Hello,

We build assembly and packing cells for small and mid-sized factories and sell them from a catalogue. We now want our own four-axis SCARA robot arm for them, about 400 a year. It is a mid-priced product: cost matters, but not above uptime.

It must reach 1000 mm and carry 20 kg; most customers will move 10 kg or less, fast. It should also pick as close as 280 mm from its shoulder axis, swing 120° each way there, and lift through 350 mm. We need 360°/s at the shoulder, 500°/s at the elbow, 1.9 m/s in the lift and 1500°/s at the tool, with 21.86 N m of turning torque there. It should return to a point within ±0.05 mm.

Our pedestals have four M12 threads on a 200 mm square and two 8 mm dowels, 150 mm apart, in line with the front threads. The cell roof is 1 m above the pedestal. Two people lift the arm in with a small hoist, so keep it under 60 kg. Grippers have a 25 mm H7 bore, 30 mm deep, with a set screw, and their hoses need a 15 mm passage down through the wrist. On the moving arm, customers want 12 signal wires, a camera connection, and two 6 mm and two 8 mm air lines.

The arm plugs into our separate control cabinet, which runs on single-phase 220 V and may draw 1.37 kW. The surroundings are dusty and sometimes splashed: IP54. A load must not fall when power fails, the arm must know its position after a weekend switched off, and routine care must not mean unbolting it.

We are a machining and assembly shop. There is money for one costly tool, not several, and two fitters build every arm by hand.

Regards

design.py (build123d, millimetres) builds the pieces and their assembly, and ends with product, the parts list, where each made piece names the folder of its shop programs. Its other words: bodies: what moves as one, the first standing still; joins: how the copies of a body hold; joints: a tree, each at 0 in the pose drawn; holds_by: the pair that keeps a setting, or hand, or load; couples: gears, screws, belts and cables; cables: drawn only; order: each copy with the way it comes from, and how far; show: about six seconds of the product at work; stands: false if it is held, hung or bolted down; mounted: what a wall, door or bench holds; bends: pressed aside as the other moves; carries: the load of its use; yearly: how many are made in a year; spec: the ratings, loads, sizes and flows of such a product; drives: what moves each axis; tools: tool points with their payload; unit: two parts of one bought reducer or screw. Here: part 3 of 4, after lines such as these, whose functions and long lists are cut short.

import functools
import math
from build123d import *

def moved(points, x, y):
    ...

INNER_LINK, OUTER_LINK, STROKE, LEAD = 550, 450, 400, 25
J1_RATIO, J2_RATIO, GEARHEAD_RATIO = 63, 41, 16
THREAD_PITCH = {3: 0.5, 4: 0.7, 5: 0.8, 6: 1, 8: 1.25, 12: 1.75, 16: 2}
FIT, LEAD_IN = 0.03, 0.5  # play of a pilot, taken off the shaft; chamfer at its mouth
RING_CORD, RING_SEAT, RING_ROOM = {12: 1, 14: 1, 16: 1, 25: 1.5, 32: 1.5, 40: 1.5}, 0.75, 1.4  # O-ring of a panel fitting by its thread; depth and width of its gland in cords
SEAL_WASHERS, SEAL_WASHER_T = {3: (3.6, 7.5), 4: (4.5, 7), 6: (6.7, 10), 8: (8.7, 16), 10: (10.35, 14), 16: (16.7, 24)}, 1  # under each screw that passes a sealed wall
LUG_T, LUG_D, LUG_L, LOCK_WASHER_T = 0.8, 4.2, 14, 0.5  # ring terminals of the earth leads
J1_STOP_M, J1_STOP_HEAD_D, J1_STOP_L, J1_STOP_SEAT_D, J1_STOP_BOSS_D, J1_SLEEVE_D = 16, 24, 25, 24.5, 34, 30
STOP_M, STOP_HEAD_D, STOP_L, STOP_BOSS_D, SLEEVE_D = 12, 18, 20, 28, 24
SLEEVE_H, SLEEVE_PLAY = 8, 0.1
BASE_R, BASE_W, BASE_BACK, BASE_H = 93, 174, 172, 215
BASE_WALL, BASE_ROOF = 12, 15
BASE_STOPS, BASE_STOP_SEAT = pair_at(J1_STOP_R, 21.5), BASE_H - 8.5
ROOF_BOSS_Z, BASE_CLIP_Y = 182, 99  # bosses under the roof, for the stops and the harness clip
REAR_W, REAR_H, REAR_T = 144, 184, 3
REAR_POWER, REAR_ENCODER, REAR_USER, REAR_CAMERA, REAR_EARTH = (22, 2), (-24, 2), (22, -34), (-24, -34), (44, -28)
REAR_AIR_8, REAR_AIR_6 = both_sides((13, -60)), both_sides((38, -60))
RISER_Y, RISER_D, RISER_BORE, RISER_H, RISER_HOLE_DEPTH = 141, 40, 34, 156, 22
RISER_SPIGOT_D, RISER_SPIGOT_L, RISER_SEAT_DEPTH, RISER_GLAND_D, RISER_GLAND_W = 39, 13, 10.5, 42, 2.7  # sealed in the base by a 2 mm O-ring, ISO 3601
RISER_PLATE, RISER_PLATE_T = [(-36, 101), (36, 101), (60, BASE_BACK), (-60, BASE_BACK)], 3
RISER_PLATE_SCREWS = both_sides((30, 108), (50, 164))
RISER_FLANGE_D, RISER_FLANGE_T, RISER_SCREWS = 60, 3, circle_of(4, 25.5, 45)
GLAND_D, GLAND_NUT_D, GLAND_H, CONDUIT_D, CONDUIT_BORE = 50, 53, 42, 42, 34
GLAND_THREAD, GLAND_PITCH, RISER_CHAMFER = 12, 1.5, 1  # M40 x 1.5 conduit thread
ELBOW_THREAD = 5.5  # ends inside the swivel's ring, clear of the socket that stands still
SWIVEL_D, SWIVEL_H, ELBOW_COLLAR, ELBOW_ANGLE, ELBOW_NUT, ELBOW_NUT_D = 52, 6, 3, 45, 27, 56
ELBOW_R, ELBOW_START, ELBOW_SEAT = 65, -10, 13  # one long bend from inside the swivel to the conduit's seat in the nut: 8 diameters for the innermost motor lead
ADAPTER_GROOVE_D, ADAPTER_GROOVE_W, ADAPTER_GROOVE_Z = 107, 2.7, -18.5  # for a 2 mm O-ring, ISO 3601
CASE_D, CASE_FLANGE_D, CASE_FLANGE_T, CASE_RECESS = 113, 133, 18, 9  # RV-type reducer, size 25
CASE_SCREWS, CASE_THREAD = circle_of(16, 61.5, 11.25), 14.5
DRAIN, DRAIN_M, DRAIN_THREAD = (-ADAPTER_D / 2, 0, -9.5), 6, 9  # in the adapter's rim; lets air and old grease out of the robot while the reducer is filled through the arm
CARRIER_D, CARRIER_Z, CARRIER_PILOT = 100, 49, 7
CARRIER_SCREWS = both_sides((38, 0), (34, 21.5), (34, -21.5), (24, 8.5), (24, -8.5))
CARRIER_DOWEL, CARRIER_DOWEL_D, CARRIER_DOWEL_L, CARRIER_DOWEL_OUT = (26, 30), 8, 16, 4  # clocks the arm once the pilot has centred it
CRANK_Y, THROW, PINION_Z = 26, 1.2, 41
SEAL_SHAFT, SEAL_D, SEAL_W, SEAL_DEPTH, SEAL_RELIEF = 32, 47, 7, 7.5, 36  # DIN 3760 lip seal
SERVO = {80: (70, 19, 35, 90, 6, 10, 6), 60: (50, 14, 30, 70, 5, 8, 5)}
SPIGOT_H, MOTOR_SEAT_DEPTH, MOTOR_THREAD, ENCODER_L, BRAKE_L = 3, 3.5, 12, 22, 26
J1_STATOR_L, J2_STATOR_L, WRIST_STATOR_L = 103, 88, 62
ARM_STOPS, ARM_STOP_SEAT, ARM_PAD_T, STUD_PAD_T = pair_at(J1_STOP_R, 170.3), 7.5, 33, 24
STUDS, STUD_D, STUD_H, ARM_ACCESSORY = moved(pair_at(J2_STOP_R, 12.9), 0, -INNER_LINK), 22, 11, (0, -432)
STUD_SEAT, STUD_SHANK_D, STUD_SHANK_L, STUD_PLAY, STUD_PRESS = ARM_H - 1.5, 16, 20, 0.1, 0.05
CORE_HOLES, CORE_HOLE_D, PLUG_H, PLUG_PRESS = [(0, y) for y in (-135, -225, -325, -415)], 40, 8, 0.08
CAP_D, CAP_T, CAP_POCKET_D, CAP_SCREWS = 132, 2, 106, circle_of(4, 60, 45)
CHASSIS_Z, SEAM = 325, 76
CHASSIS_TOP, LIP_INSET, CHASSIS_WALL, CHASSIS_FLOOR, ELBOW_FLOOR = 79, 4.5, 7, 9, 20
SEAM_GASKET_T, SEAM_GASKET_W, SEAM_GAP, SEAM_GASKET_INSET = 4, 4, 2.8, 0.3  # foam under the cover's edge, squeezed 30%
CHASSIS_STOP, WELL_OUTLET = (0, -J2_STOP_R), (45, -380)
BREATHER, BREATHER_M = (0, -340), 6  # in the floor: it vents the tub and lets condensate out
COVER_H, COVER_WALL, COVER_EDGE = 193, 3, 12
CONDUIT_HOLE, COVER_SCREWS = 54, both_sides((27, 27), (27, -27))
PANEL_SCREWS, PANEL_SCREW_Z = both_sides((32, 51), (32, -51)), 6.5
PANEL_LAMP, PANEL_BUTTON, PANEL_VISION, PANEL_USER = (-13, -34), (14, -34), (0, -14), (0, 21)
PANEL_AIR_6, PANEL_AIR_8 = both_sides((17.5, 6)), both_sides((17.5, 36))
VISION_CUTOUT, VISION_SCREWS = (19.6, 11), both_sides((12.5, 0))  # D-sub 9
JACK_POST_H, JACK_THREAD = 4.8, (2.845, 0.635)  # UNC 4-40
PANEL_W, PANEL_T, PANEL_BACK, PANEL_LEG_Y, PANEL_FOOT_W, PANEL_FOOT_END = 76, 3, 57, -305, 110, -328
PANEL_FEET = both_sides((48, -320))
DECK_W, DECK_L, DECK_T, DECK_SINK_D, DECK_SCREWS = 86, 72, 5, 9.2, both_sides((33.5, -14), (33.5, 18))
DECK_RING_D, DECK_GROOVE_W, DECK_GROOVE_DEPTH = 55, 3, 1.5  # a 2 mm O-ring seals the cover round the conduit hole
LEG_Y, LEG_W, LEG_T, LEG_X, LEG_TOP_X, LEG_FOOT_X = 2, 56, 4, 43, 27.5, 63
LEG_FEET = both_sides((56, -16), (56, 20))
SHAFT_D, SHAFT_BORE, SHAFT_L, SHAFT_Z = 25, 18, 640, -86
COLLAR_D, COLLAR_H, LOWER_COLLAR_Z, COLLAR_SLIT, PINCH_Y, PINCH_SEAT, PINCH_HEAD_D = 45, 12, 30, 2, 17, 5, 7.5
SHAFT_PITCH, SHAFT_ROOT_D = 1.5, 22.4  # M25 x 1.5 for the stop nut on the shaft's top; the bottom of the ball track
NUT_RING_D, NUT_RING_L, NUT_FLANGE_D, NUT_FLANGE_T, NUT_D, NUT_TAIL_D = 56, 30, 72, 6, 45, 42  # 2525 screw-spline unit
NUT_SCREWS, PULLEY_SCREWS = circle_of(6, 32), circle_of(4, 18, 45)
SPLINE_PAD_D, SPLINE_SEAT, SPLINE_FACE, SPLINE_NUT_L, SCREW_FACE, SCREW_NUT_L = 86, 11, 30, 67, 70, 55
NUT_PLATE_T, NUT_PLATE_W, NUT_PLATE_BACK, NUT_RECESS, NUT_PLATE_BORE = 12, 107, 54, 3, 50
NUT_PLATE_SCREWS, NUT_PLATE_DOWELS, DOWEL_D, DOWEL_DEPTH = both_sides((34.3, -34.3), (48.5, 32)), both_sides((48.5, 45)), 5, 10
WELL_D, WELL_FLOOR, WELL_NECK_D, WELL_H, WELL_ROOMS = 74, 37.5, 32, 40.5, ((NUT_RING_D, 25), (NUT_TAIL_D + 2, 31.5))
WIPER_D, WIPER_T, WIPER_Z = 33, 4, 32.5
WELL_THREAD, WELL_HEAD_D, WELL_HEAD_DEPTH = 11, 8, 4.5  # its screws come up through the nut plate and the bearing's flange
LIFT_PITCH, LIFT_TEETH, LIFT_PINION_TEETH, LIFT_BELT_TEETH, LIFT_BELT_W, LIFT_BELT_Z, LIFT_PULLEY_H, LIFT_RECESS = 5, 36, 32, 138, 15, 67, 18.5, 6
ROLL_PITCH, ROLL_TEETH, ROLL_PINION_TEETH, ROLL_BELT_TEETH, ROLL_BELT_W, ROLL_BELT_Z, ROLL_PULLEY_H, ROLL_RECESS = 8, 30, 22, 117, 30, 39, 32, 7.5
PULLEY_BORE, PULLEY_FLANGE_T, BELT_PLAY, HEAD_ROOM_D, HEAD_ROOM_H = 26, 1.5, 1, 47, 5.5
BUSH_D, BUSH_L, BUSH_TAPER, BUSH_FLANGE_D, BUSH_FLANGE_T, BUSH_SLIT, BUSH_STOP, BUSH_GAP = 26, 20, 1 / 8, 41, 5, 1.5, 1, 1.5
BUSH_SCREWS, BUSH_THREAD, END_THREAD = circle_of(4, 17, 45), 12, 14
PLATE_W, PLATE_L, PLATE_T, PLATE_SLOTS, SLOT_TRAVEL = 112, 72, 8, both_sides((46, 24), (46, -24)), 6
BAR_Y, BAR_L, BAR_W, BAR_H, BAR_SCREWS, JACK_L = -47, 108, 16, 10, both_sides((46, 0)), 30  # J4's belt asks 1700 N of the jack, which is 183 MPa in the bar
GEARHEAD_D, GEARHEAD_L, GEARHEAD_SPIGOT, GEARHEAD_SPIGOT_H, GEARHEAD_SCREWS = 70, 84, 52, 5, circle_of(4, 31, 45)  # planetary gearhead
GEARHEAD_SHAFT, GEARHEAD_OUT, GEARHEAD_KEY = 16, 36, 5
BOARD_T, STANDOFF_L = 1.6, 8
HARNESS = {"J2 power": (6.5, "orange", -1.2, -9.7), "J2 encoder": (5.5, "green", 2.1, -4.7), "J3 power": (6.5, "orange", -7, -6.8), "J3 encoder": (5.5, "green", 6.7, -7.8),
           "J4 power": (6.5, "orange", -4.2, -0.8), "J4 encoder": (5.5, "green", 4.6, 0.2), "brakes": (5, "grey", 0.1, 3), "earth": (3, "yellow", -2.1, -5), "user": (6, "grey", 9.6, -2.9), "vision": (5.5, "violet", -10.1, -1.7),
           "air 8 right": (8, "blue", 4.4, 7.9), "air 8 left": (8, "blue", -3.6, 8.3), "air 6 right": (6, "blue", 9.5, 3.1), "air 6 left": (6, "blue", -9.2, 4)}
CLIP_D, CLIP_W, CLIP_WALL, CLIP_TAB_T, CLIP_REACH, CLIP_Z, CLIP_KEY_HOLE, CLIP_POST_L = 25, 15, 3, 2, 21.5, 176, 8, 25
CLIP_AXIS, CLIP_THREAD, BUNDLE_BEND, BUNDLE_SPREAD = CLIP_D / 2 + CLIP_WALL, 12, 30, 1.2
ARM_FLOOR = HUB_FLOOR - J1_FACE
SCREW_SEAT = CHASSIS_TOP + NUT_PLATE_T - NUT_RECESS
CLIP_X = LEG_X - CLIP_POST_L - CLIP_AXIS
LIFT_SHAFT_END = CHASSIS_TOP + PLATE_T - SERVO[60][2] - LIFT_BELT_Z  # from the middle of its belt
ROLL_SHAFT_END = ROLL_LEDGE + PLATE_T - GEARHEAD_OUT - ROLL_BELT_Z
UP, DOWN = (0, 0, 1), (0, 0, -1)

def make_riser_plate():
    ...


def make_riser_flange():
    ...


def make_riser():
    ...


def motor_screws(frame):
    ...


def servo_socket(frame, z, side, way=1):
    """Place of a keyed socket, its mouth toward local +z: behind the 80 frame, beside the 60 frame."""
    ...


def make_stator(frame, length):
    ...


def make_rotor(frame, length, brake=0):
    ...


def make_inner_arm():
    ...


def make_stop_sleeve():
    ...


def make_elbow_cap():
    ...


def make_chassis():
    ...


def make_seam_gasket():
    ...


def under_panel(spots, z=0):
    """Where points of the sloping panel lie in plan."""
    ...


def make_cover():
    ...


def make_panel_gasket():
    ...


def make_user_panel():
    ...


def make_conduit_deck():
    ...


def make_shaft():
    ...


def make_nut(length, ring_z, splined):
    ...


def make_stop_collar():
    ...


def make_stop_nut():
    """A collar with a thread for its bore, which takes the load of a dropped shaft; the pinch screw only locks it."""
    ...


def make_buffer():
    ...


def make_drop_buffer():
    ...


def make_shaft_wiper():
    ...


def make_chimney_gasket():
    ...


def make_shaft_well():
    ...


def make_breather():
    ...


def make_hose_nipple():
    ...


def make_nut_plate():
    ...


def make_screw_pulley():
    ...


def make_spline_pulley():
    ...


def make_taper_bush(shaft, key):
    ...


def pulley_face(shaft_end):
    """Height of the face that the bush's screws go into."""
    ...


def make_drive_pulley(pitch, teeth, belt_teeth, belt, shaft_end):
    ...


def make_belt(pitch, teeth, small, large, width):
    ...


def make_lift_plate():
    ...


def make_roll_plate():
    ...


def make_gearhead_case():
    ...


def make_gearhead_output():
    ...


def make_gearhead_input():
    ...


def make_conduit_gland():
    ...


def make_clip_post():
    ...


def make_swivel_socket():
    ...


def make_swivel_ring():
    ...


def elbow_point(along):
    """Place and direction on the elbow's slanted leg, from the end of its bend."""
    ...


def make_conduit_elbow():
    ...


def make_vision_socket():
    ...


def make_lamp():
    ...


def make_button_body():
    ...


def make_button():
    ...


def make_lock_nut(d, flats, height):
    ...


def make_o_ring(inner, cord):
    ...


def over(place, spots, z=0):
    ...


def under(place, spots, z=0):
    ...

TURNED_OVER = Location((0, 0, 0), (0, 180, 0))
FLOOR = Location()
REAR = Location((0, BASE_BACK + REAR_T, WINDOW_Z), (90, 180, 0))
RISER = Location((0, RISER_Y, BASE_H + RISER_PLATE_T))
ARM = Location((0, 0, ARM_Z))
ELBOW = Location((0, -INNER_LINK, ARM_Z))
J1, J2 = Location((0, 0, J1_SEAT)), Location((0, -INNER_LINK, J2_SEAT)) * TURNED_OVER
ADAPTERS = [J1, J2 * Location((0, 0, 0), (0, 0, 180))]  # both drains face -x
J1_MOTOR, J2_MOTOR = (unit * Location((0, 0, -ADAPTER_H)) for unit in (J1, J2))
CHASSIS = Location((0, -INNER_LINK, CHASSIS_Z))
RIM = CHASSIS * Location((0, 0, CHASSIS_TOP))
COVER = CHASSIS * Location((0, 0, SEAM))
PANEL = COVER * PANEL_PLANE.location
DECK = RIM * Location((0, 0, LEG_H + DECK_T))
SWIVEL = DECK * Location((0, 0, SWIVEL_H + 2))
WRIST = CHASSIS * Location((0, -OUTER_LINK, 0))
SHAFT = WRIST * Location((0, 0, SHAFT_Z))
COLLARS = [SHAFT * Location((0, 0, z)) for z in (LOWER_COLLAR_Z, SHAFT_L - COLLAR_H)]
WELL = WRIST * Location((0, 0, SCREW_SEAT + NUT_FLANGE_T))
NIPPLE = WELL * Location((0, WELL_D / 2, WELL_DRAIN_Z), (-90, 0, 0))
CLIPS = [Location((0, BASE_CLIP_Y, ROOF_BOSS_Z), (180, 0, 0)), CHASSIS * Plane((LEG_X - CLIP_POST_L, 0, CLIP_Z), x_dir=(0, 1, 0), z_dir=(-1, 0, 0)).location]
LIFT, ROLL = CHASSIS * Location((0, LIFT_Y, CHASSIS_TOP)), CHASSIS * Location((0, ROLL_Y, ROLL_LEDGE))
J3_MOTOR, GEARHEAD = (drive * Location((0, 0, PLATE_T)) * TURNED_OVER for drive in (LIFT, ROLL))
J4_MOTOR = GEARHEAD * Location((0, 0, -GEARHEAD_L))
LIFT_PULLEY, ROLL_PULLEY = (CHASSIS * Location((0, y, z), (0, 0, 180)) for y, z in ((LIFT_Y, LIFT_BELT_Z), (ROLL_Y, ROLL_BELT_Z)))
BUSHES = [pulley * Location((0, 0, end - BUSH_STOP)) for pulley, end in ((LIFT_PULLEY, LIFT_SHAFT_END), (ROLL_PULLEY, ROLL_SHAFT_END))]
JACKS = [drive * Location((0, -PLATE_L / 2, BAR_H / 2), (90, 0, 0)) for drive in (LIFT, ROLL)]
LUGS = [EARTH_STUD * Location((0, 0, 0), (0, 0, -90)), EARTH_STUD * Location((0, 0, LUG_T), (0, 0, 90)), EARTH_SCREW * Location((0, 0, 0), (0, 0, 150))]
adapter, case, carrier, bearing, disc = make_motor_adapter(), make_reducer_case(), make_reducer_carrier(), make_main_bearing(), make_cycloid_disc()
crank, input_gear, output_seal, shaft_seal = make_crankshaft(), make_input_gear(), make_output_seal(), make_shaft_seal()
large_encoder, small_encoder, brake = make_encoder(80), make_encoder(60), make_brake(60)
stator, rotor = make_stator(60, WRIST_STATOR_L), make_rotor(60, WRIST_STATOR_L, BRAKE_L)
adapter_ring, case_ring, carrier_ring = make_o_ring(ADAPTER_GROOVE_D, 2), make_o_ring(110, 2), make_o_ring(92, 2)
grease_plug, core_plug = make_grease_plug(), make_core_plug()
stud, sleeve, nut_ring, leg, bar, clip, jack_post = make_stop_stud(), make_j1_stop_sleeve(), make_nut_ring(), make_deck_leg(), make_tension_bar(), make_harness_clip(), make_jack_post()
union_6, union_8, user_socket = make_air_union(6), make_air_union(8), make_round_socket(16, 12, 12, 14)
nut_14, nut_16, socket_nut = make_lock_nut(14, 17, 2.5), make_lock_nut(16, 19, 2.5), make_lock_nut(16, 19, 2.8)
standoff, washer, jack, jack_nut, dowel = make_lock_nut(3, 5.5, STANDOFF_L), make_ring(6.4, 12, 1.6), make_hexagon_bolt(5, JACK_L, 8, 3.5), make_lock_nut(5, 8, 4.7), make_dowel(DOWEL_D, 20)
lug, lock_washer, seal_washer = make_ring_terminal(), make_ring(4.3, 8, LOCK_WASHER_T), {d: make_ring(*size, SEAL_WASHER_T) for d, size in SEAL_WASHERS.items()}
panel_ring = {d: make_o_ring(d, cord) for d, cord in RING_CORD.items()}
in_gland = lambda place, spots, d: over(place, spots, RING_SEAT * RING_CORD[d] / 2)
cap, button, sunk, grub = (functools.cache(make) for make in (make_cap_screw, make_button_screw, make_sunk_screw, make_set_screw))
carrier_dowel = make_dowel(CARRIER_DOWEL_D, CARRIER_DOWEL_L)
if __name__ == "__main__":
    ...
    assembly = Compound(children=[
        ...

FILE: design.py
        REAR * Location(REAR_CAMERA) * user_socket,  # Camera socket-1
        *[p * socket_nut for p in under(REAR, [REAR_USER, REAR_CAMERA], -REAR_T) + under(PANEL, [PANEL_USER], -PANEL_T)],  # User socket nut
        PANEL * Location(PANEL_VISION) * make_vision_socket(),  # Vision socket-1
        *[p * jack_post for p in over(PANEL, moved(VISION_SCREWS, *PANEL_VISION), 1)],  # Jack post
        *[p * union_6 for p in over(REAR, REAR_AIR_6) + over(PANEL, PANEL_AIR_6)],  # Air union 6
        *[p * nut_14 for p in under(REAR, REAR_AIR_6, -REAR_T) + under(PANEL, PANEL_AIR_6, -PANEL_T)],  # Lock nut M14
        *[p * union_8 for p in over(REAR, REAR_AIR_8) + over(PANEL, PANEL_AIR_8)],  # Air union 8
        *[p * nut_16 for p in under(REAR, REAR_AIR_8, -REAR_T) + under(PANEL, PANEL_AIR_8 + [PANEL_LAMP], -PANEL_T)],  # Lock nut M16
        *[p * panel_ring[32] for p in in_gland(REAR, [REAR_POWER], 32)],  # Panel O-ring 32
        *[p * panel_ring[25] for p in in_gland(REAR, [REAR_ENCODER], 25)],  # Panel O-ring 25
        *[p * panel_ring[16] for p in in_gland(REAR, [REAR_USER, REAR_CAMERA] + REAR_AIR_8, 16) + in_gland(PANEL, [PANEL_USER, PANEL_LAMP] + PANEL_AIR_8, 16)],  # Panel O-ring 16
        *[p * panel_ring[14] for p in in_gland(REAR, REAR_AIR_6, 14) + in_gland(PANEL, PANEL_AIR_6, 14)],  # Panel O-ring 14
        *[p * panel_ring[12] for p in in_gland(PANEL, [PANEL_BUTTON], 12)],  # Panel O-ring 12
        Location((0, RISER_Y, BASE_H - RISER_GLAND_W / 2)) * make_o_ring(RISER_SPIGOT_D, 2),  # Riser O-ring-1
        Location((0, 0, BASE_H)) * make_riser_plate(),  # Riser plate-1
        *[p * button(4, 10) for p in over(FLOOR, RISER_PLATE_SCREWS, BASE_H + RISER_PLATE_T)],  # Riser screw
        RISER * make_riser_flange(),  # Riser flange-1
        RISER * make_riser(),  # Riser-1
        *[p * button(4, 12) for p in over(RISER, RISER_SCREWS, RISER_FLANGE_T)],  # Flange screw
        RISER * Location((0, 0, RISER_H - GLAND_THREAD)) * make_conduit_gland(),  # Conduit gland-1
        *[p * seal_washer[J1_STOP_M] for p in over(FLOOR, BASE_STOPS, BASE_STOP_SEAT)],  # Sealing washer M16
        *[p * cap(J1_STOP_M, J1_STOP_L) for p in over(FLOOR, BASE_STOPS, BASE_STOP_SEAT + SEAL_WASHER_T) + under(ARM, ARM_STOPS, ARM_STOP_SEAT)],  # J1 stop screw
        *[p * sleeve for p in under(ARM, ARM_STOPS)],  # J1 stop sleeve
        *[p * cap(STOP_M, STOP_L) for p in under(CHASSIS, [CHASSIS_STOP])],  # Stop screw
        *[p * make_stop_sleeve() for p in under(CHASSIS, [CHASSIS_STOP], SLEEVE_H - STOP_M)],  # Stop sleeve
        *[p * adapter for p in ADAPTERS],  # Motor adapter

        *[unit * Location((0, 0, -CASE_RECESS - SEAL_DEPTH)) * shaft_seal for unit in (J1, J2)],  # Shaft seal
        *[p * Location(DRAIN, (0, -90, 0)) * grub(DRAIN_M, 6) for p in ADAPTERS],  # Drain screw
        J1_MOTOR * make_stator(80, J1_STATOR_L),  # J1 stator-1
        J1_MOTOR * make_rotor(80, J1_STATOR_L),  # J1 rotor-1
        J1_MOTOR * Location((0, 0, -J1_STATOR_L)) * large_encoder,  # J1 encoder-1
        J2_MOTOR * make_stator(80, J2_STATOR_L),  # J2 stator-1
        J2_MOTOR * make_rotor(80, J2_STATOR_L),  # J2 rotor-1
        J2_MOTOR * Location((0, 0, -J2_STATOR_L)) * large_encoder,  # J2 encoder-1
        *[p * cap(6, 20) for motor in (J1_MOTOR, J2_MOTOR) for p in under(motor, motor_screws(80), -SERVO[80][5])],  # Motor screw
        J1 * input_gear,  # J1 input gear-1
        J2 * input_gear,  # J2 input gear-1
        *[unit * Location((0, 0, PINION_Z)) * seal_washer[6] for unit in (J1, J2)],  # Sealing washer M6
        *[unit * Location((0, 0, PINION_Z + SEAL_WASHER_T)) * cap(6, 45) for unit in (J1, J2)],  # Gear screw
        J1 * case,  # J1 reducer case-1
        J1 * carrier,  # J1 carrier-1
        *[J1 * Location((0, 0, z)) * bearing for z in (-7, 21)],  # J1 main bearing
        *[J1 * Location((x, 0, z)) * disc for x, z in ((THROW, 3.5), (-THROW, 12.5))],  # J1 cycloid disc
        *[J1 * Location((0, y, 0)) * crank for y in (CRANK_Y, -CRANK_Y)],  # J1 crankshaft
        J1 * Location((0, 0, 33)) * output_seal,  # J1 output seal-1
        J2 * case,  # J2 reducer case-1
        J2 * carrier,  # J2 carrier-1
        *[J2 * Location((0, 0, z)) * bearing for z in (-7, 21)],  # J2 main bearing
        *[J2 * Location((x, 0, z)) * disc for x, z in ((THROW, 3.5), (-THROW, 12.5))],  # J2 cycloid disc
        *[J2 * Location((0, y, 0)) * crank for y in (CRANK_Y, -CRANK_Y)],  # J2 crankshaft
        J2 * Location((0, 0, 33)) * output_seal,  # J2 output seal-1
        *[unit * Location((0, 0, ADAPTER_GROOVE_Z)) * adapter_ring for unit in (J1, J2)],  # Adapter O-ring
        *[unit * Location((0, 0, -3.65)) * case_ring for unit in (J1, J2)],  # Case O-ring
        *[unit * Location((0, 0, CARRIER_Z - 0.5)) * carrier_ring for unit in (J1, J2)],  # Carrier O-ring
        *[p * cap(5, 45) for unit in (J1, J2) for p in over(unit, CASE_SCREWS, CASE_FLANGE_T)],  # Case screw
        ARM * make_inner_arm(),  # Inner arm-1
        *[unit * Location((*CARRIER_DOWEL, CARRIER_Z + CARRIER_DOWEL_OUT - CARRIER_DOWEL_L)) * carrier_dowel for unit in (J1, J2)],  # Carrier dowel
        *[p * seal_washer[8] for unit in (J1, J2) for p in over(unit, CARRIER_SCREWS, CARRIER_Z + ARM_FLOOR)],  # Sealing washer M8
        *[p * cap(8, 25) for unit in (J1, J2) for p in over(unit, CARRIER_SCREWS, CARRIER_Z + ARM_FLOOR + SEAL_WASHER_T)],  # Carrier screw
        *[unit * Location((0, 0, CARRIER_Z + ARM_FLOOR)) * seal_washer[10] for unit in (J1, J2)],  # Sealing washer M10
        *[unit * Location((0, 0, CARRIER_Z + ARM_FLOOR + SEAL_WASHER_T)) * grease_plug for unit in (J1, J2)],  # Grease plug
        *[p * core_plug for p in over(ARM, CORE_HOLES, LEAD_IN)],  # Core plug
        *[p * stud for p in over(ARM, STUDS, STUD_SEAT)],  # Stop stud
        ELBOW * Location((0, 0, -CAP_T)) * make_elbow_cap(),  # Elbow cap-1
        *[p * button(4, 8) for p in under(ELBOW, CAP_SCREWS, -CAP_T)],  # Lid screw
        CHASSIS * make_chassis(),  # Chassis-1
        CHASSIS * Location(BREATHER) * TURNED_OVER * make_breather(),  # Breather-1
        CHASSIS * Location((0, 0, SEAM - SEAM_GAP)) * make_seam_gasket(),  # Seam gasket-1
        WRIST * Location((0, 0, SPLINE_SEAT + NUT_FLANGE_T)) * TURNED_OVER * nut_ring,  # Nut bearing-1
        WRIST * Location((0, 0, SCREW_SEAT)) * nut_ring,  # Nut bearing-2
        *[p * cap(4, 12) for p in over(WRIST, NUT_SCREWS, SPLINE_SEAT + NUT_FLANGE_T)],  # Nut screw
        WELL * make_shaft_well(),  # Shaft well-1
        *[p * cap(4, 20) for p in under(WRIST, NUT_SCREWS, CHASSIS_TOP + WELL_HEAD_DEPTH)],  # Well screw
        WELL * Location((0, 0, WIPER_Z)) * make_shaft_wiper(),  # Shaft wiper-1
        WELL * Location((0, 0, WELL_FLOOR)) * make_chimney_gasket(),  # Chimney gasket-1
        NIPPLE * make_hose_nipple(),  # Hose nipple-1
        WRIST * Location((0, 0, SPLINE_FACE)) * TURNED_OVER * make_nut(SPLINE_NUT_L, SPLINE_FACE - SPLINE_SEAT - NUT_FLANGE_T, True),  # Spline nut-1
        WRIST * Location((0, 0, SCREW_FACE)) * make_nut(SCREW_NUT_L, SCREW_SEAT - SCREW_FACE, False),  # Screw nut-1
        WRIST * Location((0, 0, SPLINE_FACE - ROLL_RECESS)) * make_spline_pulley(),  # Spline pulley-1
        *[p * cap(5, 30) for p in over(WRIST, PULLEY_SCREWS, SPLINE_FACE - ROLL_RECESS + ROLL_PULLEY_H - HEAD_ROOM_H)],  # Spline pulley screw
        WRIST * Location((0, 0, SCREW_FACE + LIFT_RECESS)) * TURNED_OVER * make_screw_pulley(),  # Screw pulley-1
        *[p * cap(5, 16) for p in under(WRIST, PULLEY_SCREWS, SCREW_FACE + LIFT_RECESS - LIFT_PULLEY_H + HEAD_ROOM_H)],  # Screw pulley screw
        WRIST * Location((0, 0, CHASSIS_TOP)) * make_nut_plate(),  # Nut plate-1
        *[p * dowel for p in over(WRIST, NUT_PLATE_DOWELS, CHASSIS_TOP - 9)],  # Dowel
        *[p * cap(5, 20) for p in over(WRIST, NUT_PLATE_SCREWS, CHASSIS_TOP + NUT_PLATE_T)],  # Nut plate screw
        SHAFT * make_shaft(),  # Shaft-1
        COLLARS[0] * make_stop_collar(),  # Stop collar-1
        COLLARS[1] * make_stop_nut(),  # Stop nut-1
        *[p * Location((PINCH_SEAT, PINCH_Y, COLLAR_H / 2), (0, 90, 0)) * cap(4, 16) for p in COLLARS],  # Pinch screw
        COLLARS[0] * Location((0, 0, COLLAR_H)) * make_buffer(),  # Buffer-1
        WELL * Location((0, 0, WELL_FLOOR)) * make_drop_buffer(),  # Drop buffer-1
        LIFT * make_lift_plate(),  # Lift plate-1
        ROLL * make_roll_plate(),  # Roll plate-1
        *[p * washer for drive in (LIFT, ROLL) for p in over(drive, PLATE_SLOTS, PLATE_T)],  # Plate washer
        *[p * cap(6, 20) for drive in (LIFT, ROLL) for p in over(drive, PLATE_SLOTS, PLATE_T + 1.6)],  # Plate screw
        *[drive * Location((0, BAR_Y, 0)) * bar for drive in (LIFT, ROLL)],  # Tension bar
        *[p * cap(5, 20) for drive in (LIFT, ROLL) for p in over(drive, moved(BAR_SCREWS, 0, BAR_Y), BAR_H)],  # Bar screw
        *[p * Location((0, 0, JACK_L)) * jack for p in JACKS],  # Tension screw
        *[p * Location((0, 0, BAR_W / 2 - BAR_Y - PLATE_L / 2)) * jack_nut for p in JACKS],  # Tension nut
        *[motor * stator for motor in (J3_MOTOR, J4_MOTOR)],  # Wrist stator
        *[motor * rotor for motor in (J3_MOTOR, J4_MOTOR)],  # Wrist rotor
        *[motor * Location((0, 0, -WRIST_STATOR_L)) * brake for motor in (J3_MOTOR, J4_MOTOR)],  # Wrist brake
        *[motor * Location((0, 0, -WRIST_STATOR_L - BRAKE_L)) * small_encoder for motor in (J3_MOTOR, J4_MOTOR)],  # Wrist encoder
        *[p * cap(5, 16) for motor in (J3_MOTOR, J4_MOTOR) for p in under(motor, motor_screws(60), -SERVO[60][5])],  # Wrist screw
        GEARHEAD * make_gearhead_case(),  # Gearhead case-1
        GEARHEAD * make_gearhead_output(),  # Gearhead output-1
        GEARHEAD * make_gearhead_input(),  # Gearhead input-1
        *[p * button(5, 16) for p in under(ROLL, GEARHEAD_SCREWS)],  # Gearhead screw
        LIFT_PULLEY * make_drive_pulley(LIFT_PITCH, LIFT_PINION_TEETH, LIFT_BELT_TEETH, LIFT_BELT_W, LIFT_SHAFT_END),  # Lift pulley-1
        ROLL_PULLEY * make_drive_pulley(ROLL_PITCH, ROLL_PINION_TEETH, ROLL_BELT_TEETH, ROLL_BELT_W, ROLL_SHAFT_END),  # Roll pulley-1
        BUSHES[0] * make_taper_bush(SERVO[60][1], SERVO[60][6]),  # Lift bush-1
        BUSHES[1] * make_taper_bush(GEARHEAD_SHAFT, GEARHEAD_KEY),  # Roll bush-1
        *[p * cap(4, 16) for bush in BUSHES for p in under(bush, BUSH_SCREWS, -BUSH_FLANGE_T)],  # Hub screw
        *[p * button(5, 16) for bush in BUSHES for p in under(bush, [(0, 0)], -BUSH_FLANGE_T)],  # End screw
        WRIST * Location((0, 0, LIFT_BELT_Z), (0, 0, 90)) * make_belt(LIFT_PITCH, LIFT_BELT_TEETH, LIFT_PINION_TEETH, LIFT_TEETH, LIFT_BELT_W),  # Lift belt-1
        WRIST * Location((0, 0, ROLL_BELT_Z), (0, 0, 90)) * make_belt(ROLL_PITCH, ROLL_BELT_TEETH, ROLL_PINION_TEETH, ROLL_TEETH, ROLL_BELT_W),  # Roll belt-1
        *[RIM * Location((0, LEG_Y, 0), (0, 0, turn)) * leg for turn in (0, 180)],  # Deck leg
        DECK * Location((0, 0, -DECK_T)) * make_conduit_deck(),  # Conduit deck-1
        *[p * sunk(4, 10) for p in over(DECK, DECK_SCREWS, -0.12)],  # Deck screw
        *[p * cap(5, 12) for p in over(RIM, LEG_FEET, LEG_T) + over(RIM, PANEL_FEET, PANEL_T)],  # Foot screw
        DECK * Location((0, 0, 1 - DECK_GROOVE_DEPTH)) * make_o_ring(DECK_RING_D, 2),  # Deck O-ring-1
        *[p * panel_ring[RISER_D] for p in in_gland(DECK, [(0, 0)], RISER_D)],  # Panel O-ring 40
        DECK * make_swivel_socket(),  # Swivel socket-1
        DECK * make_swivel_ring(),  # Swivel ring-1
        DECK * Location((0, 0, -DECK_T), (180, 0, 90)) * make_lock_nut(40, 46, 5),  # Swivel nut-1
        CLIPS[1] * Location((CLIP_REACH, 0, -CLIP_POST_L)) * make_clip_post(),  # Clip post-1
        *[p * clip for p in CLIPS],  # Harness clip
        *[p * Location((CLIP_REACH, 0, CLIP_TAB_T)) * cap(6, 12) for p in CLIPS],  # Clip screw
        SWIVEL * make_conduit_elbow(),  # Conduit elbow-1
        RIM * make_user_panel(),  # User panel-1
        PANEL * Location(PANEL_LAMP) * make_lamp(),  # Lamp-1
        PANEL * Location(PANEL_BUTTON) * make_button_body(),  # Release switch-1
        PANEL * Location(PANEL_BUTTON) * make_button(),  # Release button-1
        *[p * make_lock_nut(12, 15, 2.5) for p in under(PANEL, [PANEL_BUTTON], -PANEL_T)],  # Lock nut M12
        PANEL * make_panel_gasket(),  # Panel gasket-1
        COVER * make_cover(),  # Cover-1
        *[p * sunk(3, 8) for p in over(COVER, COVER_SCREWS, COVER_H - 0.04)],  # Cover screw
        *[p * sunk(3, 10) for p in over(PANEL, PANEL_SCREWS, PANEL_SCREW_Z - 0.04)],  # Panel screw
    ])


def made(name, material, finish, **more):
    return {name: {"folder": name.lower().replace(" ", "_"), "material": material, "finish": finish, **more}}


def bought(name, what, material, finish, grams, *threads, **more):
    return {name: {"bought": what, "material": material, "finish": finish, "grams": grams, **({"threads": list(threads)} if threads else {}), **more}}


def thread(male, d, pitch, z0, z1, x=0, y=0):
    return {"male": male, "d": d, "pitch": pitch, "from": [x, y, z0], "to": [x, y, z1]}


def holes(d, spots, z0, z1):
    return [thread(False, d, THREAD_PITCH[d], z0, z1, x, y) for x, y in spots]


def end_hole(d, end):
    return thread(False, d, THREAD_PITCH[d], end, end - END_THREAD)


def lock_nut(name, d, pitch, flats, height, grams):
    return bought(name, f"hex lock nut M{d}x{pitch}, {flats} across flats, {height} high", "brass", "nickel", grams, thread(False, d, pitch, 0, height))


def drive_pulley(name, pitch, teeth, belt, shaft_end, material, finish, grams):
    face = pulley_face(shaft_end)
    return bought(name, f"timing pulley HTD {pitch}M, {teeth} teeth, {belt} mm belt, two flanges, bored for a 1:8 taper bush", material, finish, grams, *holes(4, BUSH_SCREWS, face, face + BUSH_THREAD))


def taper_bush(name, shaft, grams):
    return bought(name, f"slit taper clamping bush 1:8 with flange, bore {shaft}, keyway, for four M4 screws", "steel C45", "blackened steel", grams)


def reducer(joint, ratio):
    unit = f"RV-type cycloidal reducer, size 25, {ratio}:1, 245 N m rated, 612 N m peak, 784 N m moment"
    parts = (("reducer case", 1500), ("main bearing", 130), ("cycloid disc", 290), ("crankshaft", 110), ("input gear", 130))
    return {**{k: v for name, grams in parts for k, v in bought(f"{joint} {name}", unit, "bearing steel 100Cr6", "steel", grams).items()},
            **bought(f"{joint} carrier", unit, "alloy steel 42CrMo4", "steel", 1150, *holes(8, CARRIER_SCREWS, CARRIER_Z, 33)),
            **bought(f"{joint} output seal", unit, "rubber", "black rubber", 15)}


def servo(name, unit, stator_grams, rotor_grams, *threads):
    return {**bought(f"{name} stator", unit, "aluminium", "black paint", stator_grams), **bought(f"{name} rotor", unit, "steel", "steel", rotor_grams, *threads),
            **bought(f"{name} encoder", unit, "PA6-GF30", "dark red plastic", 110)}


def copies(name, first, last=None):
    return [f"{name}-{k}" for k in range(first, (last or first) + 1)]


def one(*names):
    return [f"{name}-1" for name in names]


def place(location, x=0, y=0, z=0):
    return [round(v, 3) for v in (location * Location((x, y, z))).position]


def way(location, x, y, z):
    return [round(a - b, 3) for a, b in zip(place(location, x, y, z), place(location))]


def put(names, source=UP, travel=60):
    return {"put": [names] if isinstance(names, str) else names, "from": list(source), "travel": travel}


def first(*names):
    return {"put": list(names)}


def group(name, *steps):
    return {"group": name, "steps": list(steps)}


def reducer_parts(joint, turning):
    if turning:
        return one(f"{joint} carrier") + copies(f"{joint} cycloid disc", 1, 2) + copies(f"{joint} crankshaft", 1, 2)
    return one(f"{joint} reducer case", f"{joint} output seal") + copies(f"{joint} main bearing", 1, 2)


def joint_unit(k, out):
    """Bench work on the drive of J1 or J2; out is the way that its motor's shaft points."""
    joint, back = f"J{k}", [-v for v in out]
    return [group(f"{joint} motor", first(*one(f"{joint} stator", f"{joint} rotor", f"{joint} encoder")), put(f"{joint} input gear-1", out), put(f"Sealing washer M6-{k}", out), put(f"Gear screw-{k}", out)),
            group(f"{joint} drive", first(f"Motor adapter-{k}"), put(f"Shaft seal-{k}", out), put(f"Adapter O-ring-{k}", back, 20), put(f"@{joint} motor", back, 90),
                  put(copies("Motor screw", 4 * k - 3, 4 * k), back, 140)),
            group(f"{joint} reducer", first(*reducer_parts(joint, False), *reducer_parts(joint, True)), put(f"Case O-ring-{k}", back, 20), put(f"Carrier O-ring-{k}", out, 20), put(f"Carrier dowel-{k}", out, 20))]


def wrist_motor(k):
    return [f"Wrist {part}-{k}" for part in ("stator", "brake", "encoder", "rotor")]


def hang_belt(name):
    """On the bench the slack belt is looped round a pulley and lies on its flange; it goes into the arm with that pulley."""
    return {"put": [name], "in_place": "wound"}


def fit_pinion(name, k):
    """Pulley and bush go up the shaft loosely screwed together; after the end screw, the other four are drawn up crosswise."""
    return [group(f"{name} pinion", first(f"{name} pulley-1"), put(f"{name} bush-1", DOWN), put(copies("Hub screw", 4 * k - 3, 4 * k), DOWN)), put(f"@{name} pinion", DOWN),
            put(f"End screw-{k}", DOWN)]


def tension(name, k):
    """The jack is driven from the nose and tensions the belt before anything stands in front of it; then its nut and the plate's screws are tightened."""
    return [put(copies("Plate washer", 4 * k - 3, 4 * k)), put(copies("Plate screw", 4 * k - 3, 4 * k)), put(f"Tension bar-{k}"), put(copies("Bar screw", 2 * k - 1, 2 * k)),
            group(f"{name} jack", first(f"Tension screw-{k}"), put(f"Tension nut-{k}", BEHIND, 40)), put(f"@{name} jack", AHEAD, 40)]


ARCH = [("inner arm", 16, 671, 48), ("inner arm", -235, 765, 90)]  # body, y, z and the lean from upright of the conduit's middle line


def in_bundle(body, y, z, lean, across=0, outward=0):
    a = math.radians(lean)
    return [body, [across, round(y + outward * math.cos(a), 2), round(z + outward * math.sin(a), 2)], [0, round(-math.sin(a), 3), round(math.cos(a), 3)]]


def conduit_line(across=0, outward=0):
    mouth = place(SWIVEL, *elbow_point(2)[0])
    stations = [("base", RISER_Y, place(RISER, z=RISER_H - GLAND_THREAD + GLAND_H - 20)[2], 0), *ARCH, ("swivel", *mouth[1:], 180 - ELBOW_ANGLE)]
    return [in_bundle(*station, across, outward) for station in stations]


def at_end(body, location, x, y, z, heading):
    return [body, place(location, x, y, z), way(location, 0, 0, heading)]


def at_motor(body, motor, frame, z, side, turn=1, heading=-1):
    return at_end(body, motor * servo_socket(frame, z, side, turn).location, 0, 0, -6, heading)


def from_rear(spot, depth, dx=0, dy=0):
    return [["base", place(REAR, spot[0] + dx, spot[1] + dy, -depth), [0, -1, 0]]]


def at_lug(body, k, heading):
    return [body, place(LUGS[k], LUG_L - 3, 0, LUG_D / 2), way(LUGS[k], heading, 0, 0)]


def service_loop(start, spot):
    """Forward, up, and back through the clip: the slack that lets the connector plate be drawn off."""
    enter, leave = (in_bundle("base", BASE_CLIP_Y + side * CLIP_W / 2, ROOF_BOSS_Z - CLIP_AXIS, -90, *spot) for side in (-1, 1))
    (x, _, z), (u, y, w) = start[1], enter[1]
    r, lean = min((w - z) / 2, BUNDLE_BEND), (u - x) / (w - z)
    upright = [["base", [round(x + lean * rise, 2), y - r, z + rise], [round(1.2 * lean, 3), 0, 1]] for rise in ((r, w - z - r) if w - z > 2 * r + 10 else ((w - z) / 2,))]
    return [["base", [x, y, z], [0, -1, 0]], *upright, enter, leave]


def on_chassis(x, y, z, *heading):
    return ["outer arm", place(CHASSIS, x, y, z), list(heading)]


def lead(d, colour, *through):
    return {"d": d, "finish": f"{colour} plastic", "through": list(through)}


def harness(name, start, *finish):
    """From the connector plate up the riser, over the arch, down through the elbow and the second clip, and on to its end in the outer arm."""
    d, colour, across, outward = HARNESS[name]
    loose = BUNDLE_SPREAD * across, BUNDLE_SPREAD * outward
    return lead(d, colour, *start, *service_loop(start[-1], (across, outward)), in_bundle("base", RISER_Y, BASE_H - BASE_ROOF, 0, *loose), *conduit_line(*loose),
                in_bundle("swivel", -INNER_LINK, place(SWIVEL, z=ELBOW_START)[2], 180, *loose),
                *(in_bundle("outer arm", -INNER_LINK, CHASSIS_Z + CLIP_Z + side * CLIP_W / 2, 180, CLIP_X + across, outward) for side in (1, -1)), *finish)


def along_lane(name, side, spot):
    """Out from under the clip, and up past both wrist motors toward a port of the user panel."""
    (x, y, z, forward), (wide, low), high = LANES[name]
    return [on_chassis(side * x, y, z, side * 0.8, forward, 0), on_chassis(side * wide, -88, low, 0, -0.75, 0.66), on_chassis(side * 48, under_panel([spot])[0][1] + 62, high, 0, -1, 0)]


def turn_up(side):
    """Out from under the clip, and up in front of a deck leg."""
    return [on_chassis(side * 17.5, -22, 134, side * 0.5, -0.87, 0), on_chassis(side * 31, -46, 172, *UP)]


# Each lane: its lowest point and heading there, its place beside the J4 motor, and its height beside the J3 motor
LANES = {"air 8": ((28, -26, 141, -0.72), (37, 179), 206), "air 6": ((28, -18, 146, -0.74), (49, 193), 215), "signal": ((31, -23, 132, -1.24), (48, 152), 197)}
PLUG_Z = STANDOFF_L + BOARD_T + 8
STATOR_PLUG, BRAKE_PLUG, ENCODER_PLUG = 12 - WRIST_STATOR_L, -WRIST_STATOR_L - BRAKE_L / 2, -WRIST_STATOR_L - BRAKE_L - ENCODER_L / 2

WHITE, SHAFT_UNIT = "#ececec paint", "ball screw spline unit 2525, hollow shaft 25 x 18 x 640, lead 25, 5200 rpm, nuts with wipers in sealed bearings, top end M25x1.5"
GEARHEAD_UNIT, SWIVEL_UNIT = f"planetary gearbox 70 mm, two stages, {GEARHEAD_RATIO}:1, 32 N m rated, 51 N m peak, taper roller bearings for 2800 N across the shaft", "conduit swivel M40x1.5, sealed ball bearing"
WRIST_SERVO = "AC servo motor 220 V 400 W, 60 mm, 1.27 N m, 6000 rpm, 24 V brake 2.2 N m, absolute encoder"
SWITCH_UNIT = "sealed momentary push switch M12x1, one make contact, 36 V 2 A"
SHAFT_THREAD = SHAFT_D, SHAFT_PITCH
PANEL_UP, PANEL_DOWN, BEHIND, AHEAD, LEFT = way(PANEL, 0, 0, 1), way(PANEL, 0, 0, -1), (0, 1, 0), (0, -1, 0), (-1, 0, 0)
# Screws go in with medium threadlocker; those through the ABS cover have a nylon patch instead, those of the earth a toothed washer, and the tension screws a nut.
# The carrier screws are of grade 10.9 and are tightened to 29 N m, on wide washers that spare the T6 casting; they hold by friction, and the dowel only clocks the arm.
STANDARD = {"Lid screw": "ISO7380 M4x8", "Board screw": "ISO7380 M3x6", "Standoff screw": "ISO7380 M3x6", "Rear screw": "ISO7380 M4x10", "Riser screw": "ISO7380 M4x10", "Flange screw": "ISO7380 M4x12",
            "Gearhead screw": "ISO7380 M5x16", "End screw": "ISO7380 M5x16", "Earth stud": "ISO7380 M4x10", "Earth screw": "ISO4762 M4x8", "Clip screw": "ISO4762 M6x12",
            "J1 stop screw": "ISO4762 M16x25", "Stop screw": "ISO4762 M12x20", "Motor screw": "ISO4762 M6x20", "Gear screw": "ISO4762 M6x45", "Case screw": "ISO4762 M5x45", "Carrier screw": "ISO4762 M8x25",
            "Well screw": "ISO4762 M4x20", "Nut screw": "ISO4762 M4x12", "Spline pulley screw": "ISO4762 M5x30", "Screw pulley screw": "ISO4762 M5x16", "Nut plate screw": "ISO4762 M5x20",
            "Pinch screw": "ISO4762 M4x16", "Plate screw": "ISO4762 M6x20", "Bar screw": "ISO4762 M5x20", "Tension screw": "ISO4017 M5x30", "Wrist screw": "ISO4762 M5x16",
            "Foot screw": "ISO4762 M5x12", "Deck screw": "ISO10642 M4x10", "Cover screw": "ISO10642 M3x8", "Panel screw": "ISO10642 M3x10",
            "Hub screw": "ISO4762 M4x16", "Hatch screw": "ISO4762 M4x16", "Earth nut": "ISO4032 M4", "Tension nut": "ISO4032 M5", "Plate washer": "ISO7089 M6", "Dowel": "ISO2338 5x20", "Carrier dowel": "ISO2338 8x16",
            "Adapter O-ring": "ORING 107x2", "Case O-ring": "ORING 110x2", "Carrier O-ring": "ORING 92x2", "Riser O-ring": "ORING 39x2", "Deck O-ring": "ORING 55x2",
            **{f"Panel O-ring {d}": f"ORING {d}x{cord:g}" for d, cord in RING_CORD.items()}}
BRIGHT = [f"{name} screw" for name in ("Lid", "Rear", "Hatch", "Riser", "Flange", "J1 stop", "Stop", "Case", "Carrier", "Pinch", "Cover", "Panel", "Standoff", "Earth")] + ["Earth stud", "Earth nut"]  # plated where they are in the open or carry the earth

product = {
    "name": "SCARA robot, 1000 mm reach, 20 kg",
    "yearly": 400,
    "pieces": {
        **made("Base", "aluminium A356", WHITE), **made("Inner arm", "aluminium A356", WHITE), **made("Chassis", "aluminium A356", WHITE), **made("Cover", "ABS", "#ececec plastic"),  # the castings in temper T6
        **made("Bottom plate", "steel DC01", "zinc steel"), **made("Connector plate", "stainless steel 304", "stainless steel"), **made("Rear gasket", "foam", "black rubber"),
        **made("Bottom gasket", "foam", "black rubber"), **made("Panel gasket", "foam", "black rubber"),  # all of closed-cell EPDM
        **made("Riser plate", "stainless steel 304", "stainless steel"), **made("Riser flange", "stainless steel 304", "stainless steel"),
        **made("Riser", "stainless steel 304", "stainless steel", threads=[thread(True, RISER_D, GLAND_PITCH, RISER_H, RISER_H - GLAND_THREAD)]),
        **made("Motor adapter", "aluminium 6061-T6", "aluminium"), **made("Stop stud", "steel C45", "zinc steel"), **made("Elbow cap", "aluminium 5052-H32", WHITE),
        **made("Nut plate", "aluminium 6061-T6", "aluminium"), **made("Stop collar", "stainless steel 303", "stainless steel"), **made("Buffer", "rubber NBR", "grey rubber"),
        **made("Stop nut", "stainless steel 303", "stainless steel", threads=[thread(False, *SHAFT_THREAD, COLLAR_H, 0)]),
        **made("Drop buffer", "rubber NBR", "grey rubber"), **made("Stop sleeve", "rubber NBR", "grey rubber"), **made("Shaft well", "aluminium 6061-T6", "aluminium"),
        **made("Screw pulley", "aluminium 6061-T6", "aluminium"), **made("Spline pulley", "aluminium 6061-T6", "aluminium"),
        **made("Lift plate", "mild steel S235", "zinc steel"), **made("Roll plate", "mild steel S235", "zinc steel"), **made("Tension bar", "structural steel S355", "zinc steel"),
        **made("Deck leg", "mild steel S235", "zinc steel"), **made("Conduit deck", "aluminium 5052-H32", "aluminium"), **made("User panel", "stainless steel 304", "stainless steel"),
        **made("Battery board", "FR4", "green"), **made("Brake board", "FR4", "green"),
        **made("Seam gasket", "foam", "#ececec plastic"), **made("Chimney gasket", "foam", "black rubber"), **made("Shaft wiper", "felt", "grey felt"), **made("J1 stop sleeve", "rubber NBR", "grey rubber"),
        **made("Battery hatch", "aluminium 5052-H32", "aluminium"), **made("Hatch gasket", "foam", "black rubber"),  # closed-cell EPDM
        **reducer("J1", J1_RATIO), **reducer("J2", J2_RATIO),
        **servo("J1", "AC servo motor 220 V 1000 W, 80 mm, 3.18 N m, 5000 rpm, absolute encoder", 2000, 800, end_hole(6, SERVO[80][2])),
        **servo("J2", "AC servo motor 220 V 750 W, 80 mm, 2.39 N m, 5000 rpm, absolute encoder", 1650, 650, end_hole(6, SERVO[80][2])),
        **servo("Wrist", WRIST_SERVO, 850, 330, end_hole(5, SERVO[60][2])), **bought("Wrist brake", WRIST_SERVO, "steel", "black paint", 400),
        **bought("Gearhead case", GEARHEAD_UNIT, "steel", "aluminium", 1250, *holes(5, GEARHEAD_SCREWS, 0, -10), *holes(5, motor_screws(60), -GEARHEAD_L, 12 - GEARHEAD_L)),
        **bought("Gearhead output", GEARHEAD_UNIT, "steel", "steel", 520, end_hole(5, GEARHEAD_OUT)), **bought("Gearhead input", GEARHEAD_UNIT, "steel", "steel", 80),

        **bought("Shaft", SHAFT_UNIT, "bearing steel 100Cr6", "chrome", 1100, thread(True, *SHAFT_THREAD, SHAFT_L, SHAFT_L - COLLAR_H)), **bought("Nut bearing", SHAFT_UNIT, "bearing steel 100Cr6", "steel", 220),
        **bought("Spline nut", SHAFT_UNIT, "bearing steel 100Cr6", "steel", 300, *holes(5, PULLEY_SCREWS, 0, 12)),
        **bought("Screw nut", SHAFT_UNIT, "bearing steel 100Cr6", "steel", 300, *holes(5, PULLEY_SCREWS, 0, 12)),
        **drive_pulley("Lift pulley", LIFT_PITCH, LIFT_PINION_TEETH, LIFT_BELT_W, LIFT_SHAFT_END, "aluminium 6061", "aluminium", 70), **taper_bush("Lift bush", SERVO[60][1], 96),
        **drive_pulley("Roll pulley", ROLL_PITCH, ROLL_PINION_TEETH, ROLL_BELT_W, ROLL_SHAFT_END, "steel C45", "blackened steel", 345), **taper_bush("Roll bush", GEARHEAD_SHAFT, 89),
        **bought("Lift belt", "timing belt round-tooth 5 mm, 15 wide, endless, 690 long, 138 teeth", "rubber", "black rubber", 36, flexible=True),
        **bought("Roll belt", "timing belt round-tooth 8 mm, 30 wide, endless, 936 long, 117 teeth, high-power type with aramid cord, 2100 N working pull", "rubber", "black rubber", 160, flexible=True),
        **bought("Shaft seal", "rotary shaft seal 32 x 47 x 7, type A, fkm", "rubber", "black rubber", 16),
        **bought("Grease plug", "screw plug DIN908 M10x1, steel, hexagon socket 5", "mild steel S235", "zinc steel", 7, thread(True, 10, 1, 0, -8)),
        **bought("Drain screw", "taper screw plug M6, steel, hexagon socket 3", "mild steel S235", "zinc steel", 1, thread(True, DRAIN_M, 1, 0, -6)),
        **bought("Hose nipple", "hose nipple M5 for 4 mm bore, coated thread", "brass", "nickel", 2, thread(True, 5, 0.8, 0, -5)),
        **bought("Breather", "vent and drain plug M6, sintered bronze disc, coated thread", "brass", "nickel", 4, thread(True, BREATHER_M, 1, 0, 1 - CHASSIS_FLOOR)),
        **bought("Core plug", "core plug DIN 443, 40 mm", "steel DC01", "zinc steel", 18),
        **bought("Conduit gland", "conduit gland 42 mm, female M40x1.5, in which the conduit can turn", "PA6", "black plastic", 60, thread(False, RISER_D, GLAND_PITCH, 0, GLAND_THREAD)),
        # The elbow is two shells, which close round the harness; they are drawn as one
        **bought("Conduit elbow", "divisible conduit elbow 45 degrees, long bend, 42 mm, M40x1.5", "PA6", "black plastic", 60, thread(True, RISER_D, GLAND_PITCH, 0, -ELBOW_THREAD)),
        **bought("Harness clip", "rubber-lined cable clamp DIN 3016, 25 mm, band 15, for M6", "steel DC01", "black rubber", 20),
        **bought("Clip post", "hex spacer M6 x 25, male and female, 10 across flats", "steel", "zinc steel", 16, thread(True, 6, 1, 0, -8),
                 thread(False, 6, 1, CLIP_POST_L, CLIP_POST_L - CLIP_THREAD)),
        **bought("Swivel socket", SWIVEL_UNIT, "aluminium", "black paint", 35, thread(True, RISER_D, GLAND_PITCH, 0, -DECK_T - 6)),
        **bought("Swivel ring", SWIVEL_UNIT, "steel", "black paint", 20, thread(False, RISER_D, GLAND_PITCH, SWIVEL_H + 2, 2)),
        **bought("Power socket", "circular power connector M32, 24 pins, keyed, 400 V, 20 A", "brass", "nickel", 110, thread(True, 32, 1.5, 0, -16)),
        **bought("Encoder socket", "circular signal connector M25, 26 pins, keyed, 60 V, 3 A", "brass", "nickel", 70, thread(True, 25, 1.5, 0, -16)),
        **bought("User socket", "circular user connector M16, 12 pins, keyed, 30 V, 1.5 A", "brass", "nickel", 20, thread(True, 16, 1.5, 0, -14)),
        **bought("Camera socket", "circular camera connector M16, 9 pins, keyed, 30 V, 1.5 A", "brass", "nickel", 20, thread(True, 16, 1.5, 0, -14)),
        **bought("Standoff", "hex spacer M3 x 8, tapped through, 5.5 across flats", "brass", "nickel", 1.2, thread(False, 3, 0.5, 0, STANDOFF_L)),
        **bought("Ring terminal", "crimp lug for M4 and 2.5 mm2, tinned", "copper", "nickel", 0.7), **bought("Lock washer", "toothed lock washer DIN 6797 A, M4", "spring steel", "zinc steel", 0.2),
        **{k: v for d, (inner, outer) in SEAL_WASHERS.items() for k, v in bought(
            f"Sealing washer M{d}", f"sealing washer {inner:g} x {outer} x {SEAL_WASHER_T}, steel with a nitrile lip", "steel", "zinc steel", round(0.006 * (outer ** 2 - inner ** 2), 2)).items()},
        **bought("Vision socket", "D-sub socket, 9 pins, panel, 3 A, IP67 with its own flange seal", "steel", "nickel", 8),
        **bought("Jack post", "D-sub jack post, UNC 4-40 inside, stud M3 x 6, 5 across flats", "brass", "nickel", 1, thread(True, 3, 0.5, 0, -6), thread(False, *JACK_THREAD, JACK_POST_H, 0.6)),
        **bought("Air union 6", "push-in bulkhead union M14x1, 6 mm tube, 10 bar", "brass", "nickel", 20, thread(True, 14, 1, 0, -18)),
        **bought("Air union 8", "push-in bulkhead union M16x1, 8 mm tube, 10 bar", "brass", "nickel", 26, thread(True, 16, 1, 0, -18)),
        **bought("Lamp", "panel indicator lamp 16 mm, LED, 24 V DC, white", "PC", "white plastic", 9, thread(True, 16, 1, 0, -16)),
        **bought("Release switch", SWITCH_UNIT, "stainless steel 304", "stainless steel", 5, thread(True, 12, 1, 0, -12)), **bought("Release button", SWITCH_UNIT, "stainless steel 304", "dark grey paint", 1),
        **lock_nut("Lock nut M12", 12, 1, 15, 2.5, 2), **lock_nut("Lock nut M14", 14, 1, 17, 2.5, 2), **lock_nut("Lock nut M16", 16, 1, 19, 2.5, 2), **lock_nut("User socket nut", 16, 1.5, 19, 2.8, 3),
        **lock_nut("Encoder socket nut", 25, 1.5, 30, 3.5, 9), **lock_nut("Power socket nut", 32, 1.5, 36, 4, 11), **lock_nut("Swivel nut", 40, 1.5, 46, 5, 26),
        **{name: {"bought": size, **({"finish": "zinc steel"} if name in BRIGHT else {})} for name, size in STANDARD.items()},
    },
    "bodies": {  # cranks, cycloid discs and planets also turn on their carriers, and the belts run round
        "base": one("Base"),
        "J1 rotor": one("J1 rotor", "J1 input gear", "Gear screw", "Sealing washer M6"),
        "inner arm": one("Inner arm", "Elbow cap") + reducer_parts("J1", True) + reducer_parts("J2", True) + copies("Carrier O-ring", 1, 2) + copies("Carrier screw", 1, 20) + copies("Grease plug", 1, 2)
        + copies("Core plug", 1, 4) + copies("Stop stud", 1, 2) + copies("J1 stop screw", 3, 4) + copies("J1 stop sleeve", 1, 2) + copies("Lid screw", 11, 14)
        + copies("Carrier dowel", 1, 2) + copies("Sealing washer M8", 1, 20) + copies("Sealing washer M10", 1, 2),
        "outer arm": one("Chassis", "Cover", "J2 stator", "J2 encoder", "Nut plate", "Lift plate", "Roll plate", "Gearhead case", "Lift belt", "Roll belt", "Conduit deck", "Swivel socket", "Swivel nut",
                         "User panel", "Lamp", "Release switch", "Lock nut M12", "Brake board", "Vision socket", "Earth screw", "Panel O-ring 12", "Panel O-ring 40", "Panel gasket", "Deck O-ring",
                         "Shaft well", "Shaft wiper", "Chimney gasket", "Seam gasket", "Breather", "Hose nipple", "Drop buffer", "Clip post", "Stop screw", "Stop sleeve") + reducer_parts("J2", False)
        + [f"{name}-2" for name in ("Motor adapter", "Shaft seal", "Adapter O-ring", "Case O-ring", "Harness clip", "Clip screw", "User socket", "Lock washer", "Drain screw")]
        + [name for run in (("Motor screw", 5, 8), ("Case screw", 17, 32), ("Nut bearing", 1, 2), ("Nut screw", 1, 6), ("Well screw", 1, 6), ("Dowel", 1, 2), ("Nut plate screw", 1, 4),
                            ("Plate washer", 1, 8), ("Plate screw", 1, 8), ("Tension bar", 1, 2), ("Bar screw", 1, 4), ("Tension screw", 1, 2), ("Tension nut", 1, 2), ("Wrist stator", 1, 2),
                            ("Wrist brake", 1, 2), ("Wrist encoder", 1, 2), ("Wrist screw", 1, 8), ("Gearhead screw", 1, 4), ("Deck leg", 1, 2), ("Deck screw", 1, 4), ("Foot screw", 1, 6),
                            ("Standoff", 5, 8), ("Standoff screw", 5, 8), ("Board screw", 5, 8), ("Jack post", 1, 2), ("Air union 6", 3, 4), ("Air union 8", 3, 4), ("Lock nut M14", 3, 4), ("Lock nut M16", 3, 5),
                            ("User socket nut", 3), ("Ring terminal", 3), ("Panel O-ring 16", 5, 8), ("Panel O-ring 14", 3, 4), ("Cover screw", 1, 4), ("Panel screw", 1, 4)) for name in copies(*run)],
        "J2 rotor": one("J2 rotor", "J2 input gear") + ["Gear screw-2", "Sealing washer M6-2"],
        "spline nut": one("Spline nut", "Spline pulley") + copies("Spline pulley screw", 1, 4),
        "shaft": one("Shaft", "Buffer", "Stop collar", "Stop nut") + copies("Pinch screw", 1, 2),
        "screw nut": one("Screw nut", "Screw pulley") + copies("Screw pulley screw", 1, 4),
        "J3 rotor": one("Wrist rotor", "Lift pulley", "Lift bush", "End screw") + copies("Hub screw", 1, 4),
        "J4 pinion": one("Gearhead output", "Roll pulley", "Roll bush") + copies("Hub screw", 5, 8) + ["End screw-2"],
        "J4 rotor": ["Wrist rotor-2", "Gearhead input-1"],
        "swivel": one("Swivel ring", "Conduit elbow"),
        "release button": one("Release button"),
    },
    "joins": [
        ["Riser-1", "Riser flange-1", "weld"],  # TIG fillet
        *[[f"Shaft seal-{k}", f"Motor adapter-{k}", "press"] for k in (1, 2)],
        *[[name, "Inner arm-1", "press"] for name in copies("Core plug", 1, 4) + copies("Stop stud", 1, 2)],
        *[[f"Carrier dowel-{k}", f"J{k} carrier-1", "press"] for k in (1, 2)],
        *[[name, "Chassis-1", "press"] for name in copies("Dowel", 1, 2)],
        *[[name, "Shaft-1", "clamp"] for name in one("Stop collar", "Stop nut")],
        *[[f"J1 stop sleeve-{k}", f"J1 stop screw-{k + 2}", "glue"] for k in (1, 2)], ["Stop sleeve-1", "Stop screw-1", "glue"],
        ["Buffer-1", "Stop collar-1", "glue"], ["Drop buffer-1", "Shaft well-1", "glue"],
        ["Rear gasket-1", "Base-1", "glue"], ["Bottom gasket-1", "Base-1", "glue"], ["Panel gasket-1", "User panel-1", "glue"], ["Hatch gasket-1", "Battery hatch-1", "glue"],  # self-adhesive
        ["Seam gasket-1", "Chassis-1", "glue"], ["Chimney gasket-1", "Shaft well-1", "glue"],
    ],
    "joints": [
        {"name": "J1", "type": "hinge", "on": "base", "moves": "inner arm", "at": place(J1), "axis": UP, "range": [-132, 132]},
        {"name": "J2", "type": "hinge", "on": "inner arm", "moves": "outer arm", "at": place(J2), "axis": UP, "range": [-155, 155]},
        {"name": "J4", "type": "hinge", "on": "outer arm", "moves": "spline nut", "at": place(WRIST), "axis": UP, "range": [-360, 360]},
        {"name": "J3", "type": "slide", "on": "spline nut", "moves": "shaft", "at": place(WRIST), "axis": UP, "range": [-STROKE, 0]},
        {"name": "J1 rotor", "type": "hinge", "on": "base", "moves": "J1 rotor", "at": place(J1_MOTOR), "axis": UP},
        {"name": "J2 rotor", "type": "hinge", "on": "outer arm", "moves": "J2 rotor", "at": place(J2_MOTOR), "axis": UP},
        {"name": "screw nut", "type": "hinge", "on": "outer arm", "moves": "screw nut", "at": place(WRIST, z=SCREW_SEAT + NUT_RING_L / 2), "axis": UP},
        {"name": "J3 rotor", "type": "hinge", "on": "outer arm", "moves": "J3 rotor", "at": place(J3_MOTOR), "axis": UP},
        {"name": "J4 pinion", "type": "hinge", "on": "outer arm", "moves": "J4 pinion", "at": place(GEARHEAD), "axis": UP},
        {"name": "J4 rotor", "type": "hinge", "on": "outer arm", "moves": "J4 rotor", "at": place(J4_MOTOR), "axis": UP},
        {"name": "swivel", "type": "hinge", "on": "outer arm", "moves": "swivel", "at": place(DECK, z=SWIVEL_H / 2), "axis": UP, "range": [-170, 170], "holds_by": "load"},  # it has no stop; the conduit keeps it pointing at the base
        {"name": "brake release", "type": "slide", "on": "outer arm", "moves": "release button", "at": place(PANEL, *PANEL_BUTTON), "axis": PANEL_DOWN, "range": [0, 1.5], "holds_by": "hand"},  # the switch's own spring brings it back
    ],
    "couples": [
        {"follows": "J1 rotor", "drive": "J1", "ratio": J1_RATIO, "between": ["J1 input gear-1", "J1 crankshaft-1"], "unit": True},
        {"follows": "J2 rotor", "drive": "J2", "ratio": -J2_RATIO, "between": ["J2 input gear-1", "J2 crankshaft-1"], "unit": True},
        {"follows": "screw nut", "drive": "J3", "ratio": -360 / LEAD, "between": ["Screw nut-1", "Shaft-1"], "unit": True},  # it also turns with J4, which would else move the shaft by a lead a turn
        {"follows": "J3 rotor", "drive": "screw nut", "between": ["Lift pulley-1", "Screw pulley-1"], "belt": "Lift belt-1"},
        {"follows": "J4 pinion", "drive": "J4", "between": ["Roll pulley-1", "Spline pulley-1"], "belt": "Roll belt-1"},
        {"follows": "J4 rotor", "drive": "J4 pinion", "ratio": GEARHEAD_RATIO, "between": ["Gearhead input-1", "Gearhead output-1"], "unit": True},
    ],
    "bends": [["Shaft wiper-1", "Shaft-1"]],  # the lands press the felt aside, and it springs back into the tracks
    "drives": [  # above 10 kg the controller keeps J3 under 10 m/s2, so that the arm tilts J1 with less than its reducer's 784 N m
        {"joint": "J1", "by": one("J1 stator", "J1 rotor"), "rated": 160, "peak": 480, "speed": 420},
        {"joint": "J2", "by": one("J2 stator", "J2 rotor"), "rated": 78, "peak": 235, "speed": 580},
        {"joint": "J3", "by": one("Wrist stator", "Wrist rotor"), "rated": 320, "peak": 950, "speed": 2150, "brake": True, "with": "J4"},
        {"joint": "J4", "by": ["Wrist stator-2", "Wrist rotor-2"], "rated": 24.1, "peak": 65, "speed": 1590, "brake": True},  # the controller holds the peak to this, for the gearhead's sake
    ],
